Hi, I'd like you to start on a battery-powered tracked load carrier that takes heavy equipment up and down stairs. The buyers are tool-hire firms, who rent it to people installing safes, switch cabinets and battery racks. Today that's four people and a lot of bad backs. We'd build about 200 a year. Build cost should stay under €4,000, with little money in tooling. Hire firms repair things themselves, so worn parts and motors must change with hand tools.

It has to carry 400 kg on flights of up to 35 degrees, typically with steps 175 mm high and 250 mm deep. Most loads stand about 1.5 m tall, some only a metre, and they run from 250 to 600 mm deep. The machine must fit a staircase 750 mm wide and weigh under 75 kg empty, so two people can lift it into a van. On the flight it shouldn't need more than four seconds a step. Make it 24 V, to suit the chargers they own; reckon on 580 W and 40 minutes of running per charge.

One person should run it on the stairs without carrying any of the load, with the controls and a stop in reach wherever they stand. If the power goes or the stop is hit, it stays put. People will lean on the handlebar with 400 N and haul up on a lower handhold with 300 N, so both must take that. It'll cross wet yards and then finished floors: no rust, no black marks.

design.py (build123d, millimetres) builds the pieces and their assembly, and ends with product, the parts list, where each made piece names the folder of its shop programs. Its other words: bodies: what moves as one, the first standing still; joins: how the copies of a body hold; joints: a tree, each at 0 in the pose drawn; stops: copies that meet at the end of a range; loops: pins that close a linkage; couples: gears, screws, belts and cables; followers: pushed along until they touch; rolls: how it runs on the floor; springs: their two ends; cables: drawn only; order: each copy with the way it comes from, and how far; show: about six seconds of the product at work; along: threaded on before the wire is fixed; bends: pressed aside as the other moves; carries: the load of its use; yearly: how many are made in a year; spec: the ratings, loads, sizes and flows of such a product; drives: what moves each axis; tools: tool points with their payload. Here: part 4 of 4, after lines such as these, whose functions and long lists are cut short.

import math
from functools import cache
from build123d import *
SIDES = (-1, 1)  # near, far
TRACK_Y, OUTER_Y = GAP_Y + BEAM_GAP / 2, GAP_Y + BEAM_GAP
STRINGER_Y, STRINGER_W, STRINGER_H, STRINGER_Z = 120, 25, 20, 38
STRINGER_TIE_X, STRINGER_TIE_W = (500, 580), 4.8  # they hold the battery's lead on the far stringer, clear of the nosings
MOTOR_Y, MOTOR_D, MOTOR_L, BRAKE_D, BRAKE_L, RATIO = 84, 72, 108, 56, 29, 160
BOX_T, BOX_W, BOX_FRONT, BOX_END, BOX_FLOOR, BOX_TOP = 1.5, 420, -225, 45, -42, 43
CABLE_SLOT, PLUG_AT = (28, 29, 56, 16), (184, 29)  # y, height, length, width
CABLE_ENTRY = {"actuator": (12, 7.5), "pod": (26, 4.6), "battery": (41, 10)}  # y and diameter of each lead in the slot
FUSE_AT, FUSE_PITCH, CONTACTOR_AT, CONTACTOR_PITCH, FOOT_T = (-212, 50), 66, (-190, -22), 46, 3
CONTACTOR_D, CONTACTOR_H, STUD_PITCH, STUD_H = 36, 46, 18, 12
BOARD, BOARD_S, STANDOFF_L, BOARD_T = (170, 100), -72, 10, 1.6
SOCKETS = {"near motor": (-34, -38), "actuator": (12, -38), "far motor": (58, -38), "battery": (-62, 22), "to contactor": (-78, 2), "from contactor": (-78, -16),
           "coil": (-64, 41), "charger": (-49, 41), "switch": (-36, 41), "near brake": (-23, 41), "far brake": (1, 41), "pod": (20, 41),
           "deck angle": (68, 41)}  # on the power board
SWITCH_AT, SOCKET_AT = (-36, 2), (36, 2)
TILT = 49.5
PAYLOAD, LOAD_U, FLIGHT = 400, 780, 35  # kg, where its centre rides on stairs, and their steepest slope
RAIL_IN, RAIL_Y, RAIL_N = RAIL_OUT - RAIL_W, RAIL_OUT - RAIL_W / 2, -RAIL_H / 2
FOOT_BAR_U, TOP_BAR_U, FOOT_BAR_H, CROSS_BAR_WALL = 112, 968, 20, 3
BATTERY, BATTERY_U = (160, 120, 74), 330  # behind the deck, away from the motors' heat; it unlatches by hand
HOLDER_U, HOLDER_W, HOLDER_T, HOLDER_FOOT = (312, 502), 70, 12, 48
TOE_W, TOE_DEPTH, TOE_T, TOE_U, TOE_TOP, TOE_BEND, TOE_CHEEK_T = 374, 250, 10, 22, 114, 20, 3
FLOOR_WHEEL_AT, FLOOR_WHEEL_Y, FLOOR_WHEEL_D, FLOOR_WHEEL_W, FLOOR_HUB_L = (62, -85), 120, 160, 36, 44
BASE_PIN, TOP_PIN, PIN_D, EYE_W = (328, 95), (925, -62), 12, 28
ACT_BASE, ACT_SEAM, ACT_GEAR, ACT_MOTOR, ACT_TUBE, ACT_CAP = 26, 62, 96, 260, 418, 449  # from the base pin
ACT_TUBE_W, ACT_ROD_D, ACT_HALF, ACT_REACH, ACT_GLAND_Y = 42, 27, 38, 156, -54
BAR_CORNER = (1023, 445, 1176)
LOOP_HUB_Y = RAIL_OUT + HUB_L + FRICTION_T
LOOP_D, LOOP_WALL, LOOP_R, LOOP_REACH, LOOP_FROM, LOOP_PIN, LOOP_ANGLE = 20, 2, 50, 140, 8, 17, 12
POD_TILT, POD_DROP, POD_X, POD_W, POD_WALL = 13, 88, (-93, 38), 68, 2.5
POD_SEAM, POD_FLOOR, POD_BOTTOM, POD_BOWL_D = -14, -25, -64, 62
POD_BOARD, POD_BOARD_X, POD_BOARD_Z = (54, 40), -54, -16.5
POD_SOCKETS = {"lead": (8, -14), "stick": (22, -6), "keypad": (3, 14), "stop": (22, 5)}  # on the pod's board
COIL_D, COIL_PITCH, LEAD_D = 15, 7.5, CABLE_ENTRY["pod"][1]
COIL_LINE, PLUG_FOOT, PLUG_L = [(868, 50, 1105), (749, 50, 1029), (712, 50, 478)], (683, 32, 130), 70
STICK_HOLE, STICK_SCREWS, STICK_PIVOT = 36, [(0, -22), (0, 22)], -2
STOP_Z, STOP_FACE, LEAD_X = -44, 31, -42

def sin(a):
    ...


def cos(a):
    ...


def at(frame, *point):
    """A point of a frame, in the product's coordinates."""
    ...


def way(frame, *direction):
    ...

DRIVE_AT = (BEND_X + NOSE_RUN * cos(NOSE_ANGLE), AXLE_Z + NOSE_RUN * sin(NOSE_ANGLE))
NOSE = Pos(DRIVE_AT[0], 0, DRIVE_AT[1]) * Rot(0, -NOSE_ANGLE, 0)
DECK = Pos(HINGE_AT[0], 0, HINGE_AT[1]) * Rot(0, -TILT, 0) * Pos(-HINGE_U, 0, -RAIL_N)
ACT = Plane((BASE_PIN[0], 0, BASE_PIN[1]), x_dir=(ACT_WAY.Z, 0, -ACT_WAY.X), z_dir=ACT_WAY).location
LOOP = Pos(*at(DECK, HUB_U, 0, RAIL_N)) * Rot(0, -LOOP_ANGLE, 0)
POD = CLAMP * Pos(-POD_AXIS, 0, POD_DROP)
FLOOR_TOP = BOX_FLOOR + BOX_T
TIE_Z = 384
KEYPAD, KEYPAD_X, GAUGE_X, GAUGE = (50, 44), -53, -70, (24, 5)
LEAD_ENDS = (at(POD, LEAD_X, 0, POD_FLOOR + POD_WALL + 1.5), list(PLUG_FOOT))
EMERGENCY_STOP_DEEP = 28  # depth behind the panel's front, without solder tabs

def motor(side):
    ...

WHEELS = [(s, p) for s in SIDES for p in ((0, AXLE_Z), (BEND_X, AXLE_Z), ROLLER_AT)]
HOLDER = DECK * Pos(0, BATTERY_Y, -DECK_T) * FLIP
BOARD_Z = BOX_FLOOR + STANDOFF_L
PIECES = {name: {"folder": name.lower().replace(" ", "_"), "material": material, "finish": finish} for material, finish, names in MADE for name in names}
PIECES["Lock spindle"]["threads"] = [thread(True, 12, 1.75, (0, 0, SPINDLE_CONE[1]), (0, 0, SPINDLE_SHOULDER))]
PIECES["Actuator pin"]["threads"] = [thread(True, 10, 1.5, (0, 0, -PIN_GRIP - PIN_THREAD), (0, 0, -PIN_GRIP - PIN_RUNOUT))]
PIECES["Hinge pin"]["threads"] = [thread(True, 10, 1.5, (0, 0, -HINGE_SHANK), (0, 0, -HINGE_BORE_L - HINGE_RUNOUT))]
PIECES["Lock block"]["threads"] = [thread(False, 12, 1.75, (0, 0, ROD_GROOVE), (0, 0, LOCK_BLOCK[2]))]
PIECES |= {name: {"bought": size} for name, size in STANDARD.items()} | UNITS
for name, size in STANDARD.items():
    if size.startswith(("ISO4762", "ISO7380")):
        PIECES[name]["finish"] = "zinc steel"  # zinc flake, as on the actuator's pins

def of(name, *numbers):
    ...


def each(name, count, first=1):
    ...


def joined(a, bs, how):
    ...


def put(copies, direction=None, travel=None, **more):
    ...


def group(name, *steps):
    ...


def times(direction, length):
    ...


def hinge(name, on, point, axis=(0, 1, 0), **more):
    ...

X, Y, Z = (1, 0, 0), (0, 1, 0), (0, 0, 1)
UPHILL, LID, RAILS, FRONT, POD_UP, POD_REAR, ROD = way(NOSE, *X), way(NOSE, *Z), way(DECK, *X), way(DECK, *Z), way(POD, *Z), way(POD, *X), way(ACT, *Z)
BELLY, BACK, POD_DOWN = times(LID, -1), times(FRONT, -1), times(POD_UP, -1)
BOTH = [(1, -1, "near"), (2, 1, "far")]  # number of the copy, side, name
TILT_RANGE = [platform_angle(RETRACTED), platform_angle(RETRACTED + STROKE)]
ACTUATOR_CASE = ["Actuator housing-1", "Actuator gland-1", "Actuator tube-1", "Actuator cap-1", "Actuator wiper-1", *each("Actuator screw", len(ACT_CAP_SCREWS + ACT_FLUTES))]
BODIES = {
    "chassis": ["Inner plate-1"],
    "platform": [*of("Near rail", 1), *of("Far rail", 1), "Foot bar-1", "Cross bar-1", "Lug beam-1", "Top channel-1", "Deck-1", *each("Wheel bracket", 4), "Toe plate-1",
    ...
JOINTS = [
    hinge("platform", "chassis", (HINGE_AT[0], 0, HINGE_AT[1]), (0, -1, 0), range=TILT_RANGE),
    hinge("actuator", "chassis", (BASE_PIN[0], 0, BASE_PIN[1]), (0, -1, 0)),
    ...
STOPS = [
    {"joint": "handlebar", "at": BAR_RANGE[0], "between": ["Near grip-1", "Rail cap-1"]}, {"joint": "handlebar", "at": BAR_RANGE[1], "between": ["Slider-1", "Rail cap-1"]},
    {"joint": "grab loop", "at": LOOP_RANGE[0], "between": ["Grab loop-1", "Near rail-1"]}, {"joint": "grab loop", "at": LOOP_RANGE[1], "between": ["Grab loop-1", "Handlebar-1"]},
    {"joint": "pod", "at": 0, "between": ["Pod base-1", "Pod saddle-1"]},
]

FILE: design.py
JOINS = [
    *joined("Deck-1", ["Near rail-1", "Far rail-1", "Foot bar-1", "Cross bar-1"], "weld"),  # TIG, on the tongues
    *joined("Deck-1", ["Lug beam-1", *each("Deck rib", 3)], "weld"),  # TIG, stitched from behind
    *joined("Toe plate-1", [*each("Toe cheek", 2), *each("Toe hook", 2), "Toe rib-1"], "weld"), *joined("Toe rib-1", each("Toe hook", 2), "weld"),
    *joined("Middle cross tube-1", each("Fork plate", 2) + each("Stringer", 2), "weld"),
    *joined("Front cross tube-1", each("Fork plate", 2), "weld"), *joined("Rear cross tube-1", each("Stringer", 2), "weld"),
    *joined("Lug beam-1", each("Actuator lug", 2), "weld"),  # TIG, all round
    *joined("Box tray-1", each("Standoff", 8), "press"), *joined("Box tray-1", ["Box grommet-1", "Blanking plug-1", "Main switch-1"], "snap"),
    ["Socket insert-1", "Charging socket-1", "press"], ["Thermal pad-1", "Heat bar-1", "glue"], ["Cable tie-1", "Actuator tube-1", "tie"],
    *joined("Stringer-2", each("Stringer tie", 2), "tie"),
    ["Star knob-1", "Lock spindle-1", "glue"],  # thread locker
    *joined("Handlebar-1", ["Near grip-1", "Far grip-1"], "glue"), *joined("Handlebar-1", ["Pod saddle-1", "Pod clamp-1"], "clamp"),
    ["Keypad-1", "Pod cover-1", "glue"], ["Lead grommet-1", "Pod base-1", "snap"],
]
COUPLES, DRIVES = [], [{"joint": "stroke", "by": ["Actuator housing-1", "Actuator rod-1"], "rated": 15000, "peak": 15000, "speed": 5, "brake": True}]
for k, s, side in BOTH:
    BODIES |= {
        f"{side} drive": [f"{name}-{k}" for name in ("Drive shaft", "Sprocket", "Sprocket key", "Gearbox key", "Sprocket circlip",
                                                     "Drive bearing inner", "End bearing inner", "Gearbox output")],
        f"{side} rotor": [f"Motor rotor-{k}", f"Brake disc-{k}"],
        f"{side} floor wheel": [f"Wheel centre-{k}", f"Wheel tyre-{k}"],
        f"{side} lever": [f"Lever stud-{k}", f"Clamping lever-{k}"],
    }
    JOINTS += [
        hinge(f"{side} drive", "chassis", (DRIVE_AT[0], s * TRACK_Y, DRIVE_AT[1])),
        hinge(f"{side} rotor", "chassis", motor(s).position, UPHILL),
        hinge(f"{side} floor wheel", "platform", at(DECK, FLOOR_WHEEL_AT[0], s * FLOOR_WHEEL_Y, FLOOR_WHEEL_AT[1])),
        {"name": f"{side} lever", "type": "screw", "on": "platform", "moves": f"{side} lever", "at": at(LOOP, 0, s * LOOP_HUB_Y, 0), "axis": [0, s, 0], "pitch": 1.25, "range": [0, 12 * 360],
         "comes_out": True},
    ]
    COUPLES.append({"follows": f"{side} rotor", "drive": f"{side} drive", "ratio": s * RATIO, "between": [f"Motor rotor-{k}", f"Gearbox output-{k}"], "unit": True})
    DRIVES.append({"joint": f"{side} drive", "by": [f"Motor stator-{k}", f"Motor rotor-{k}"], "rated": 98, "peak": 147, "speed": 112, "brake": True})
    for j, (name, wheel) in enumerate((("idler", f"Track wheel-{2 * k - 1}"), ("bend wheel", f"Track wheel-{2 * k}"), ("roller", f"Return roller-{k}"))):
        x, z = WHEELS[j][1]
        rings = each("Wheel bearing outer", 2, 6 * k - 5 + 2 * j)
        BODIES[f"{side} {name}"] = [wheel, *rings]
        JOINTS.append(hinge(f"{side} {name}", "chassis", (x, s * TRACK_Y, z)))
        JOINS += joined(wheel, rings, "press")
        COUPLES.append({"follows": f"{side} {name}", "drive": f"{side} drive", "between": [wheel, f"Sprocket-{k}"], "belt": f"Track-{k}", "crossed": name == "roller"})
    rail_copy = f"{side.capitalize()} rail-1"
    JOINS += [
        *joined(f"Inner plate-{k}", [f"Beam tube-{k}", f"Nose tube-{k}", f"Arm pad-{k}", f"Axle pad-{k}", f"Gear pad-{k}", *each("Box ledge", 2, 2 * k - 1),
                                     "Front cross tube-1", "Middle cross tube-1", "Rear cross tube-1"], "weld"),  # MAG, stitched
        *joined(f"Outer plate-{k}", each("Tie post", 4, 4 * k - 3), "weld"),  # TIG, in a jig
        *joined(f"Nose strip-{k}", each("Nose cheek", 2, 2 * k - 1), "weld"),  # TIG, dressed
        *joined(rail_copy, ["Foot bar-1", "Cross bar-1", "Lug beam-1", *each("Deck rib", 3), "Top channel-1", *each("Wheel bracket", 2, 2 * k - 1),
                            *[f"{name}-{k}" for name in ("Hinge boss", "Toe boss", "Rail hub")]], "weld"),  # TIG
        *joined(f"Hinge boss-{k}", each("Wheel bracket", 2, 2 * k - 1), "weld"),
        [f"Hinge bush-{k}", f"Hinge arm-{k}", "press"], *joined(f"Arm pad-{k}", each("Arm dowel", 2, 2 * k - 1), "press"),
        [f"Bearing cup-{k}", f"Outer plate-{k}", "glue"],  # retaining compound
        [f"Drive bearing inner-{k}", f"Drive shaft-{k}", "press"], [f"End bearing inner-{k}", f"Drive shaft-{k}", "press"],
        [f"Sprocket circlip-{k}", f"Drive shaft-{k}", "snap"], [f"Axle circlip-{k}", "Floor axle-1", "snap"],
        [f"Friction washer-{k}", f"Rail hub-{k}", "glue"],
        [f"Slider pin-{k}", "Handlebar-1", "press"], [f"Loop pin-{k}", f"Loop hub-{k}", "press"],
    ]


# ---- Order of assembly. The weldments are coated before anything is screwed on. Screws in tapped metal get medium thread locker, the tension screws too.
def beam_side(k, s):
    out, inside = (0, s, 0), (0, -s, 0)
    return group(f"beam {k}", put(f"Inner plate-{k}"), put([f"Beam tube-{k}", f"Nose tube-{k}"], out, 60),
                 put([f"Arm pad-{k}", f"Axle pad-{k}", f"Gear pad-{k}", *each("Box ledge", 2, 2 * k - 1)], inside, 30))


def track_side(k, s):
    out, inside, first = (0, s, 0), (0, -s, 0), 6 * k - 5
    wheels = [f"Track wheel-{2 * k - 1}", f"Track wheel-{2 * k}", f"Return roller-{k}"]
    steps = [
        group(f"drive {k}", put(f"Drive shaft-{k}"), put(f"Bearing housing-{k}", inside, 90), put([f"Drive bearing inner-{k}", f"Drive bearing outer-{k}"], inside, 90),
              put(f"Gearbox key-{k}", BELLY, 20)),
        put(f"@drive {k}", path=[times(inside, 80), times(LID, 150)]), put(each("Flange screw", 4, 4 * k - 3), out, 70),
        put(f"Sprocket key-{k}", BELLY, 60), put(f"Sprocket-{k}", out, 70), put(f"Sprocket circlip-{k}", out, 30),
        put([f"End bearing inner-{k}", f"End bearing outer-{k}"], out, 30),
        put(f"Long guide-{k}", (0, 0, -1), 30), put(each("Guide screw", 5, 5 * k - 4), (0, 0, -1), 30),
        put(f"Short guide-{k}", BELLY, 30), put(each("Guide screw", 2, 9 + 2 * k), BELLY, 30),
    ]
    for j, (wheel, axle) in enumerate(zip(wheels, [f"Idler axle-{k}", *each("Axle sleeve", 2, 2 * k - 1)])):
        a, b = first + 2 * j, first + 2 * j + 1
        steps += [group(f"wheel {a}", put(wheel), put([f"Wheel bearing inner-{a}", f"Wheel bearing outer-{a}"], inside, 30),
                        put([f"Wheel bearing inner-{b}", f"Wheel bearing outer-{b}"], out, 30), put(axle, out, 90),
                        put(f"Shim ring-{a}", inside, 30), put(f"Shim ring-{b}", out, 30)),
                  put(f"@wheel {a}", out, 80)]
    return steps + [
        put(f"Tensioner-{2 * k - 1}", inside, 30), put(f"Anchor post-{k}", out, 70), put(f"Anchor screw-{2 * k - 1}", inside, 40),
        put(f"Track-{k}", out, 70),
        group(f"outer {k}", put(f"Outer plate-{k}"), put(each("Tie post", 4, 4 * k - 3), inside, 20), put(f"Bearing cup-{k}", inside, 20)),
        put(f"@outer {k}", out, 70), put(each("Tie screw", 4, 4 * k - 3), inside, 30),
        put(each("Axle washer", 2, 2 * k - 1), out, 20), put([f"Bend bolt-{k}", f"Roller bolt-{k}"], out, 90),
        put(f"Axle washer-{4 + k}", inside, 30), put(f"Roller nut-{k}", inside, 30),
        put(f"Tensioner-{2 * k}", out, 30), put(f"Anchor screw-{2 * k}", out, 40), put(each("Tension screw", 2, 2 * k - 1), (-1, 0, 0), 70),
        put(f"Beam guard-{k}", Z, 70),
        group(f"nose guard {k}", put(f"Nose strip-{k}"), put(f"Nose cheek-{2 * k - 1}", inside, 20), put(f"Nose cheek-{2 * k}", out, 20)),
        put(f"@nose guard {k}", Z, 120), put(each("Inner guard screw", 6, first), inside, 30), put(each("Outer guard screw", 6, first), out, 30),
        group(f"arm {k}", put(f"Hinge arm-{k}"), put(f"Hinge bush-{k}", inside, 20)),
        put(each("Arm dowel", 2, 2 * k - 1), inside, 30), put(f"@arm {k}", inside, 40),
        put(each("Arm washer", 4, 4 * k - 3), inside, 20), put(each("Arm screw", 4, 4 * k - 3), inside, 30),
        # The gear motor goes on last, and comes off by two screws with the track in place
        group(f"gear motor {k}", put([f"{name}-{k}" for name in ("Gearbox", "Gearbox output", "Motor stator", "Motor rotor", "Brake body", "Brake disc")])),
        put(f"@gear motor {k}", path=[times(inside, 48), times(LID, 150)]), put(each("Gearbox screw", 2, 2 * k - 1), inside, 30),
    ]


def rail_side(k, s, side):
    out = (0, s, 0)
    return group(f"rail {k}", put(f"{side.capitalize()} rail-1"), put([f"Toe boss-{k}", f"Rail hub-{k}"], out, 50),
                 put(f"Hinge boss-{k}", times(RAILS, -1), 20), put(each("Wheel bracket", 2, 2 * k - 1), BACK, 30))


def platform_side(k, s):
    out = (0, s, 0)
    return [put(f"Toe bush-{k}", out, 20), put(f"Toe screw-{k}", out, 30), put(f"Friction washer-{k}", out, 20), put([f"Wheel centre-{k}", f"Wheel tyre-{k}"], BACK, 200), put(f"Wheel spacer-{k}", BACK, 120)]


NEAR, FAR = (0, -1, 0), (0, 1, 0)
ORDER = [
    *[beam_side(k, s) for k, s, _ in BOTH],
    put("@beam 1"), put(["Front cross tube-1", "Middle cross tube-1", "Rear cross tube-1"], FAR, 40), put("@beam 2", FAR, 40),
    put(each("Stringer", 2) + each("Fork plate", 2), Z, 100),
    *[step for k, s, _ in BOTH for step in track_side(k, s)],
    group("box", put("Box tray-1"), put(each("Standoff", 8), BELLY, 20), put(["Box grommet-1", "Blanking plug-1"], times(UPHILL, -1), 20),
          put(["Heat bar-1", "Fuse holder-1", "Contactor-1"], LID, 100), put(each("Box screw", 2, 5), BELLY, 20), put("Thermal pad-1", LID, 100),
          put(each("Floor screw", 4), BELLY, 20), put(each("Floor nut", 4), LID, 100), put("Power board-1", LID, 100), put(each("Board screw", 8), LID, 100),
          put("Main switch-1", UPHILL, 40), put(["Charging socket-1", "Socket insert-1", "Socket pins-1"], times(UPHILL, -1), 30), put("Socket nut-1", UPHILL, 30)),
    put("@box", BELLY, 110), put(each("Box screw", 4), BELLY, 20), put("Box lid-1", UPHILL, 300), put(each("Box screw", 4, 7), LID, 60),
    *[rail_side(*b) for b in BOTH],
    group("toe", put("Toe plate-1"), put("Toe cheek-1", NEAR, 20), put("Toe cheek-2", FAR, 20), put("Toe rib-1", BACK, 60), put(each("Toe hook", 2), BACK, 60)),
    group("platform", put("@rail 1"), put(["Foot bar-1", "Cross bar-1", "Lug beam-1", *each("Deck rib", 3), "Top channel-1"], FAR, 40), put("@rail 2", FAR, 40),
          put(each("Actuator lug", 2), BACK, 70), put("Deck-1", FRONT, 30),
          put(["Battery holder-1", "Battery-1"], BACK, 100), put(each("Deck screw", 3), FRONT, 30),
          put("@toe", path=[times(RAILS, -20), times(FRONT, 80)]), *[step for k, s, _ in BOTH for step in platform_side(k, s)],
          put("Distance tube-1", BACK, 120), put("Floor axle-1", NEAR, 400), put("Axle circlip-1", NEAR, 20), put("Axle circlip-2", FAR, 20)),
    put("@platform", Z, 250),
    put(each("Hinge nut", 2), times(RAILS, -1), 60), *[put(f"Hinge pin-{k}", (0, s, 0), 70) for k, s, _ in BOTH],  # the pin is screwed into the locking nut, to 15 N m over the nut's own drag; the arm screws are tightened only after that, so its close-fitting end can pass the bush
    group("actuator", put([*ACTUATOR_CASE, "Actuator rod-1"]), put("Cable tie-1", in_place="tied")),
    put("@actuator", path=[times(X, 125), times(Z, 80), times(NEAR, 500)]), put("Actuator pin-1", path=[times(NEAR, 62), times(X, 130), times(Z, 150), times(NEAR, 400)]),
    put("Actuator pin-2", path=[times(NEAR, 62), times(BACK, 60), times(NEAR, 300)]),
    *[put(f"{name}-{k}", FAR, 20) for k in (1, 2) for name in ("Pin washer", "Pin nut")],
    put(each("Stringer tie", 2), in_place="tied"),  # with the deck fully raised, so the battery's lead keeps its slack
    group("handlebar", put("Handlebar-1"), put(["Near grip-1", "Far grip-1"], along="Handlebar-1"), put(each("Rail cap", 2), times(RAILS, -1), 320),
          put(each("Slider", 2), times(RAILS, -1), 130), put(each("Slider pin", 2), FRONT, 50)),
    put("@handlebar", RAILS, 300), put(each("Cap screw", 2), BACK, 30),
    put("Lock rod-1", path=[times(FAR, 3.5), times(BACK, 40)]), put("Lock rod-2", path=[times(NEAR, 3.5), times(BACK, 40)]), put(["Lock block-1", *each("Rod guide", 2)], BACK, 40),
    put(of("Lock screw", 1, 2, 5, 6, 7, 8), times(RAILS, -1), 30), put(each("Lock screw", 2, 3), RAILS, 30), put("Lock spindle-1", BACK, 50), put("Star knob-1", BACK, 30),
    group("loop", put("Grab loop-1"), put(each("Loop hub", 2), way(LOOP, -1, 0, 0), 40), put("Loop pin-1", NEAR, 40), put("Loop pin-2", FAR, 40)),
    put("@loop", BACK, 80), *[put([f"Lever stud-{k}", f"Clamping lever-{k}"], (0, s, 0), 60) for k, s, _ in BOTH],
    group("pod top", put("Pod cover-1"), put(["Joystick base-1", "Joystick boot-1", "Joystick knob-1"], POD_UP, 40), put(each("Joystick screw", 2), POD_DOWN, 30),
          put("Keypad-1", POD_UP, 20)),
    group("pod", put("Pod saddle-1"), put("Pod base-1", POD_REAR, 60), put(["Plunger body-1", "Plunger ball-1"], POD_DOWN, 30), put("Lead grommet-1", POD_DOWN, 20),
          put(["Stop button body-1", "Stop button head-1"], POD_REAR, 40), put("Stop button nut-1", path=[times(POD_REAR, -10), times(POD_UP, 60)]),
          put("Stop contacts-1", path=[times(POD_REAR, -5), times(POD_UP, 60)]),
          put("Pod board-1", POD_UP, 20), put(each("Pod board screw", 2), POD_UP, 20)),
    put("@pod", POD_UP, 40), put("Pod clamp-1", POD_DOWN, 40), put(each("Clamp screw", 2), POD_DOWN, 40),
    put("Pod plate-1", POD_DOWN, 40), put(each("Pod plate screw", 2), POD_DOWN, 20),
    put("Coiled lead-1", in_place="threaded"), put("@pod top", POD_UP, 40), put(each("Pod screw", 4), POD_DOWN, 30),
]


# ---- Electrics
def lead(d, finish, *stops):
    """A cable through stops (body, frame, point, direction)."""
    return {"d": d, "finish": finish, "through": [[body, at(frame, *point), way(frame, *direction)] for body, frame, point, direction in stops]}


def boxed(point, direction):
    return "chassis", NOSE, point, direction


def socket(name, pole=0):
    x, y = SOCKETS[name]
    return boxed((BOARD_S + x + pole, y, BOARD_Z + BOARD_T), (0, 0, -1))


def in_pod(point, direction):
    return "pod", POD, point, direction


def pod_socket(name, along=0, aside=0):
    x, y = POD_SOCKETS[name]
    return in_pod((POD_BOARD_X + x + along, y + aside, POD_BOARD_Z + BOARD_T), (0, 0, -1))


def through_box(name):
    """In at the grommet."""
    return boxed((BOX_FRONT, CABLE_ENTRY[name][0], CABLE_SLOT[1]), X)


def inlet(pole):
    """Into the power board's XT90 plug, which lies level at its edge; pole 1 is its plus, -1 its minus."""
    return boxed((BOARD_S - BOARD[0] / 2, SOCKETS["battery"][1] + 5.5 * pole, BOARD_Z + 6), X)


def contactor_link(k, name):
    """From one of the contactor's studs to its stud on the board."""
    (s, y), top = CONTACTOR_AT, FLOOR_TOP + CONTACTOR_H + STUD_H / 2
    return lead(5, RED_LEAD, boxed((s, y + k * STUD_PITCH / 2, top), X), socket(name))


def low(point, direction):
    return "chassis", Pos(), point, direction


BLACK_LEAD, RED_LEAD, DOWN_WAY = "black rubber", "red rubber", (0, 0, -1)
SPLIT, FUSE_TOP = (BOX_FRONT + 14, CABLE_ENTRY["battery"][0], CABLE_SLOT[1]), FLOOR_TOP + 24  # where the battery's two cores part
TIED_Z = STRINGER_Z + STRINGER_H + CABLE_ENTRY["battery"][1] / 2  # the battery's lead on the stringer
BRANCH, BRANCH_WAY = (-102, -10, 28), (0.85, -0.5, -0.15)  # where the potentiometer's three cores leave the actuator's lead
# Drive rail: 24 V from the battery (18 Ah, 60 A peak) by a twin lead of 6 mm2, through the 60 A fuse to the power board's XT90 plug; 39 A rated, 53 A peak.
#   The 100 A contactor, on two studs of the board, passes it to the three bridges and to nothing else.
# Control rail: 24 V, 1.2 A, from the plug through a 2 A fuse, the main switch and, by way of the coiled lead, the stop button. It feeds both brakes, the contactor's coil,
#   the precharge (through a diode), the 12 V converter (20 mA, gate drivers) and the 5 V converter (0.2 A: controller, pod, potentiometer, and 3.3 V for the accelerometer).
#   So switch or button drops the brakes, opens the contactor and stops the controller,
#   whatever the motors feed back. When the button is released the controller starts anew: it sees whether the contactor has opened, lets the capacitors charge,
#   and closes the contactor only after the power key, with the stick at rest.
# Near and far motor (13 A rated; the controller limits each to 20 A either way, which is 147 N m): one four-quadrant H-bridge each, by a two-core lead of 2.5 mm2.
#   Downstairs they brake into the battery, at any speed down to a creep of 8 mm/s; the brakes are freed only once the bridges run.
#   If the battery is too full to take the charge (29.2 V), the machine slows to that creep, at which the windings take it all.
# Near and far brake (0.4 A) and contactor (0.25 A): one low-side switch each, by leads of 0.5 mm2.
# Actuator (limited to 12 A, which is 15 kN; its limit switches are inside): the third H-bridge, by its own lead through the box's grommet.
# Levelling: the accelerometer on the power board gives the chassis' pitch and roll, the actuator's potentiometer the deck's angle.
#   Stairs key: the deck goes to 26 degrees, where the handlebar clears the steps and the floor wheels the floor, and stays there while the nose climbs the first two nosings.
#   As the flat run comes onto the second, the pitch rises more slowly: the tracks wait, and the deck goes down to its stop. At the foot, coming down, they wait
#   once the pitch is 2 degrees under the flight's; with the tail on the floor, that key then brings the deck back to 26 before the nose takes the weight.
#   Top landing, up or down (that key again, pod on the handlebar): the tracks only creep, and the deck keeps 47 degrees to the level. The weight so stays over the last nosing,
#   while the operator rocks the chassis over it by the handlebar. That edge is never driven over in any other way.
#   The tracks wait whenever the deck lags by 1 degree, and the stick can't raise it on a flight. Without that key they stop at 5 degrees of pitch.
#   Beyond 36 degrees of pitch or 5 of roll they only back down. The pod's gauge flashes while the tracks are held.
# Charging socket: to the fused battery rail, through a regulator on the power board that limits it to 3 A; its third pin bars driving.
# Joystick and keypad: inputs of the pod's board, which reports over the coiled lead (5 V, ground, data, and two cores for the stop button).
CABLES = [
    lead(CABLE_ENTRY["battery"][1], BLACK_LEAD, ("platform", HOLDER, ((HOLDER_U[0] + BATTERY_U) / 2, 0, HOLDER_FOOT), (-0.55, 0, 0.85)),
         ("platform", DECK, (240, -20, -145), (-0.2, -0.3, -0.9)), low((270, 70, 139), (0.8, 0.4, -0.55)), low((372, 102, 102), (0.9, 0.2, -0.35)),
         *[low((x, STRINGER_Y, TIED_Z), X) for x in STRINGER_TIE_X], low((668, 62, 82), (0.75, -0.6, 0.25)), through_box("battery"), boxed(SPLIT, X)),
    lead(5, RED_LEAD, boxed(SPLIT, X), boxed((-197, 46, 12), (0, 0.4, -1)), boxed((FUSE_AT[0], FUSE_AT[1] + 16, FUSE_TOP), (-0.2, 0.3, -1))),
    lead(5, RED_LEAD, boxed((FUSE_AT[0], FUSE_AT[1] - 16, FUSE_TOP), Z), boxed((-194, 30, 2), (1, -0.2, 0)), inlet(1)),
    lead(5, BLACK_LEAD, boxed(SPLIT, X), boxed((-186, 18, 0), (0, -0.3, -1)), inlet(-1)),
    contactor_link(1, "to contactor"), contactor_link(-1, "from contactor"),
    lead(3, BLACK_LEAD, boxed((CONTACTOR_AT[0], CONTACTOR_AT[1] + CONTACTOR_D / 2, -5), (0.3, 1, 0.2)), boxed((-160, 26, 6), (0.8, 0.6, 0)), socket("coil")),
    lead(7, BLACK_LEAD, boxed((-160, -MOTOR_Y + MOTOR_D / 2, 0), (0.2, 1, 0.3)), boxed((-130, -26, 14), X), socket("near motor")),
    lead(7, BLACK_LEAD, boxed((-100, MOTOR_Y - MOTOR_D / 2, 0), (0.2, -1, 0.3)), boxed((-48, -10, 16), (0.8, -0.6, 0)), socket("far motor")),
    lead(3, BLACK_LEAD, boxed((-185, -MOTOR_Y + 20, 20), (0.2, 0.7, 0.7)), boxed((-160, -36, 35), (0.7, 0.7, 0)), boxed((-108, 26, 20), (0.6, 0.6, -0.5)), socket("near brake")),
    lead(3, BLACK_LEAD, boxed((-185, MOTOR_Y - 20, 20), (0.2, -0.7, 0.7)), boxed((-160, 46, 32), (1, -0.2, 0)), boxed((-84, 41, 18), (0.8, 0, -0.6)), socket("far brake")),
    *[lead(1.8, RED_LEAD, boxed((BOX_END - 22, SWITCH_AT[0], SWITCH_AT[1] + 3.5 * k), (-1, 0, 0)), boxed((-60, 22 + 1.25 * k, 4), (-0.9, 0.4, 0)), socket("switch", -1.25 * k)) for k in SIDES],
    lead(3.5, BLACK_LEAD, boxed((BOX_END - 13.5, *SOCKET_AT), (-1, 0, 0)), boxed((-96, 34, -2), (-1, 0.1, 0)), socket("charger")),
    lead(CABLE_ENTRY["actuator"][1], BLACK_LEAD, ("actuator", ACT, (0, ACT_GLAND_Y, ACT_MOTOR + 22), Z), ("actuator", ACT, (-7, -ACT_TUBE_W / 2 - 5.5, TIE_Z), (0.7, -0.1, 1)),
         ("actuator", ACT, (19, -55, TIE_Z + 24), (0.5, -1, 0.1)), ("actuator", ACT, (58, -114, TIE_Z - 54), (0.7, 0.1, -0.7)),
         low((575, -25, 250), (0.45, 0.35, -0.82)), low((665, 2, 104), (0.9, 0.15, -0.4)),
         through_box("actuator"), boxed(BRANCH, BRANCH_WAY)),
    lead(6, BLACK_LEAD, boxed(BRANCH, BRANCH_WAY), socket("actuator")),
    lead(3, BLACK_LEAD, boxed(BRANCH, BRANCH_WAY), boxed((-30, 26, 26), (0.8, 0.55, -0.2)), socket("deck angle")),
    lead(LEAD_D, BLACK_LEAD, low(PLUG_FOOT, DOWN_WAY), low((700, 29, 96), (0.95, -0.1, -0.3)), through_box("pod"), boxed((-80, 32, 26), (1, 0.1, -0.2)), socket("pod")),
    *[lead(1, f"{colour} rubber", in_pod((-STICK_HOLE / 2, 1.2 * k - 7.8, -6), (-1, 0, 0)), pod_socket("stick", 0, 2 * k - 3))
      for k, colour in enumerate(("red", "blue", "yellow", "black"))],
    *[lead(1.2, RED_LEAD, in_pod((STOP_FACE - EMERGENCY_STOP_DEEP - 4, 4.4, STOP_Z + 6.7 * k), (-1, 0, 0)), in_pod((-21.5, 5 + k, -27), Z), in_pod((-27, 5 + k, -6), (-1, 0, 0)),
           pod_socket("stop", 0, k)) for k in SIDES],
    *[lead(1, f"{colour} rubber", in_pod((LEAD_X, 1.1 * (k - 2), POD_FLOOR + POD_WALL + 2.2), (1, -0.6, 0)), in_pod((-23, 1.2 * k - 16, -14), Z),
           in_pod((-34, 1.2 * k - 16, -5), (-1, 0, 0)), pod_socket("lead", 2 * (k - 2))) for k, colour in enumerate(("red", "black", "white", "brown", "blue"))],
    lead(0.3, BLACK_LEAD, in_pod((KEYPAD_X + 18, 0, 0), (0, 0, -1)), pod_socket("keypad")),
]

product = {
    "name": "Tracked stair-climbing load carrier",
    "yearly": 200,
    "pieces": PIECES,
    "bodies": BODIES,
    "joins": JOINS,
    "joints": JOINTS,
    "stops": STOPS,
    "loops": [{"between": ["stroke", "platform"], "at": at(DECK, TOP_PIN[0], 0, TOP_PIN[1]), "axis": [0, 1, 0]}],
    "couples": COUPLES,
    "followers": [{"joint": "detent", "between": ["Plunger ball-1", "Pod base-1"], "toward": -1}],
    "drives": DRIVES,
    # On 35 degrees, with the deck on its stop, the weight line must meet the tracks one step's pitch (305) above the idlers, and the actuator must lift the load on the level.
    # Load chart, as depth: kg, and its centre up the rails.  250: 400 kg, 775 to 850.  350: 400 kg, 825 to 860.  500: 350 kg, 905 to 940.  600: 300 kg, 957 to 960, too narrow to set by hand, so barred until the tracks are longer.  None deeper.
    # Only a load that is tall enough stands on the toe plate. A shorter one is drawn up the lowered deck, and hangs in two lashing straps that pass through the deck's top slots
    # and round the cross bar. At LOAD_U the weight line is at 312, and lifting takes 13.7 kN.
    "tools": [{"on": "Deck-1", "at": at(DECK, LOAD_U, 0, TOE_DEPTH / 2), "payload_kg": PAYLOAD}],
    "springs": [{"copy": "Coiled lead-1", "from": ["pod", LEAD_ENDS[0]], "to": ["chassis", LEAD_ENDS[1]]}],
    "bends": [["Coiled lead-1", "Grab loop-1"]],
    "rolls": {"along": [1, 0, 0], "wheels": [["near drive", "Sprocket-1"], ["far drive", "Sprocket-2"]]},
    "cables": CABLES,
    "order": ORDER,
    "show": [{"move": {"stroke": 75}, "seconds": 1}, {"move": {"stroke": -220}, "seconds": 2.5}, {"move": {"roll": 500}, "seconds": 2}, {"move": {"stroke": -100}, "seconds": 1.5},
             {"move": {"roll": 0, "stroke": 0}, "seconds": 2}],
    "carries": [{"on": ["Deck-1", "Near rail-1", "Far rail-1"], "newtons": round(9.81 * PAYLOAD * cos(TILT + TILT_RANGE[0])), "way": BACK},  # deck down, on the level
                {"on": ["Toe plate-1"], "newtons": round(9.81 * PAYLOAD), "way": times(RAILS, -1)}],  # deck upright, on a flight
    "spec": {"grams": 69000, "volts": 24, "watts": 580, "run_hours": 0.67,
             "loads": [{"on": "Handlebar-1", "newtons": 400, "way": [0, 0, -1], "at": [BAR_CORNER[0], 0, BAR_CORNER[2]]},
                       {"on": "Grab loop-1", "newtons": 300, "way": [0, 0, 1], "at": at(LOOP, LOOP_REACH, 0, 0)},
                       {"on": "Cross bar-1", "newtons": round(9.81 * PAYLOAD * sin(FLIGHT + TILT + TILT_RANGE[0])), "way": times(RAILS, -1), "at": at(DECK, TOP_BAR_U, 0, RAIL_N)},  # a slung load
                       {"joint": "near drive", "newton_metres": 147}]},
}
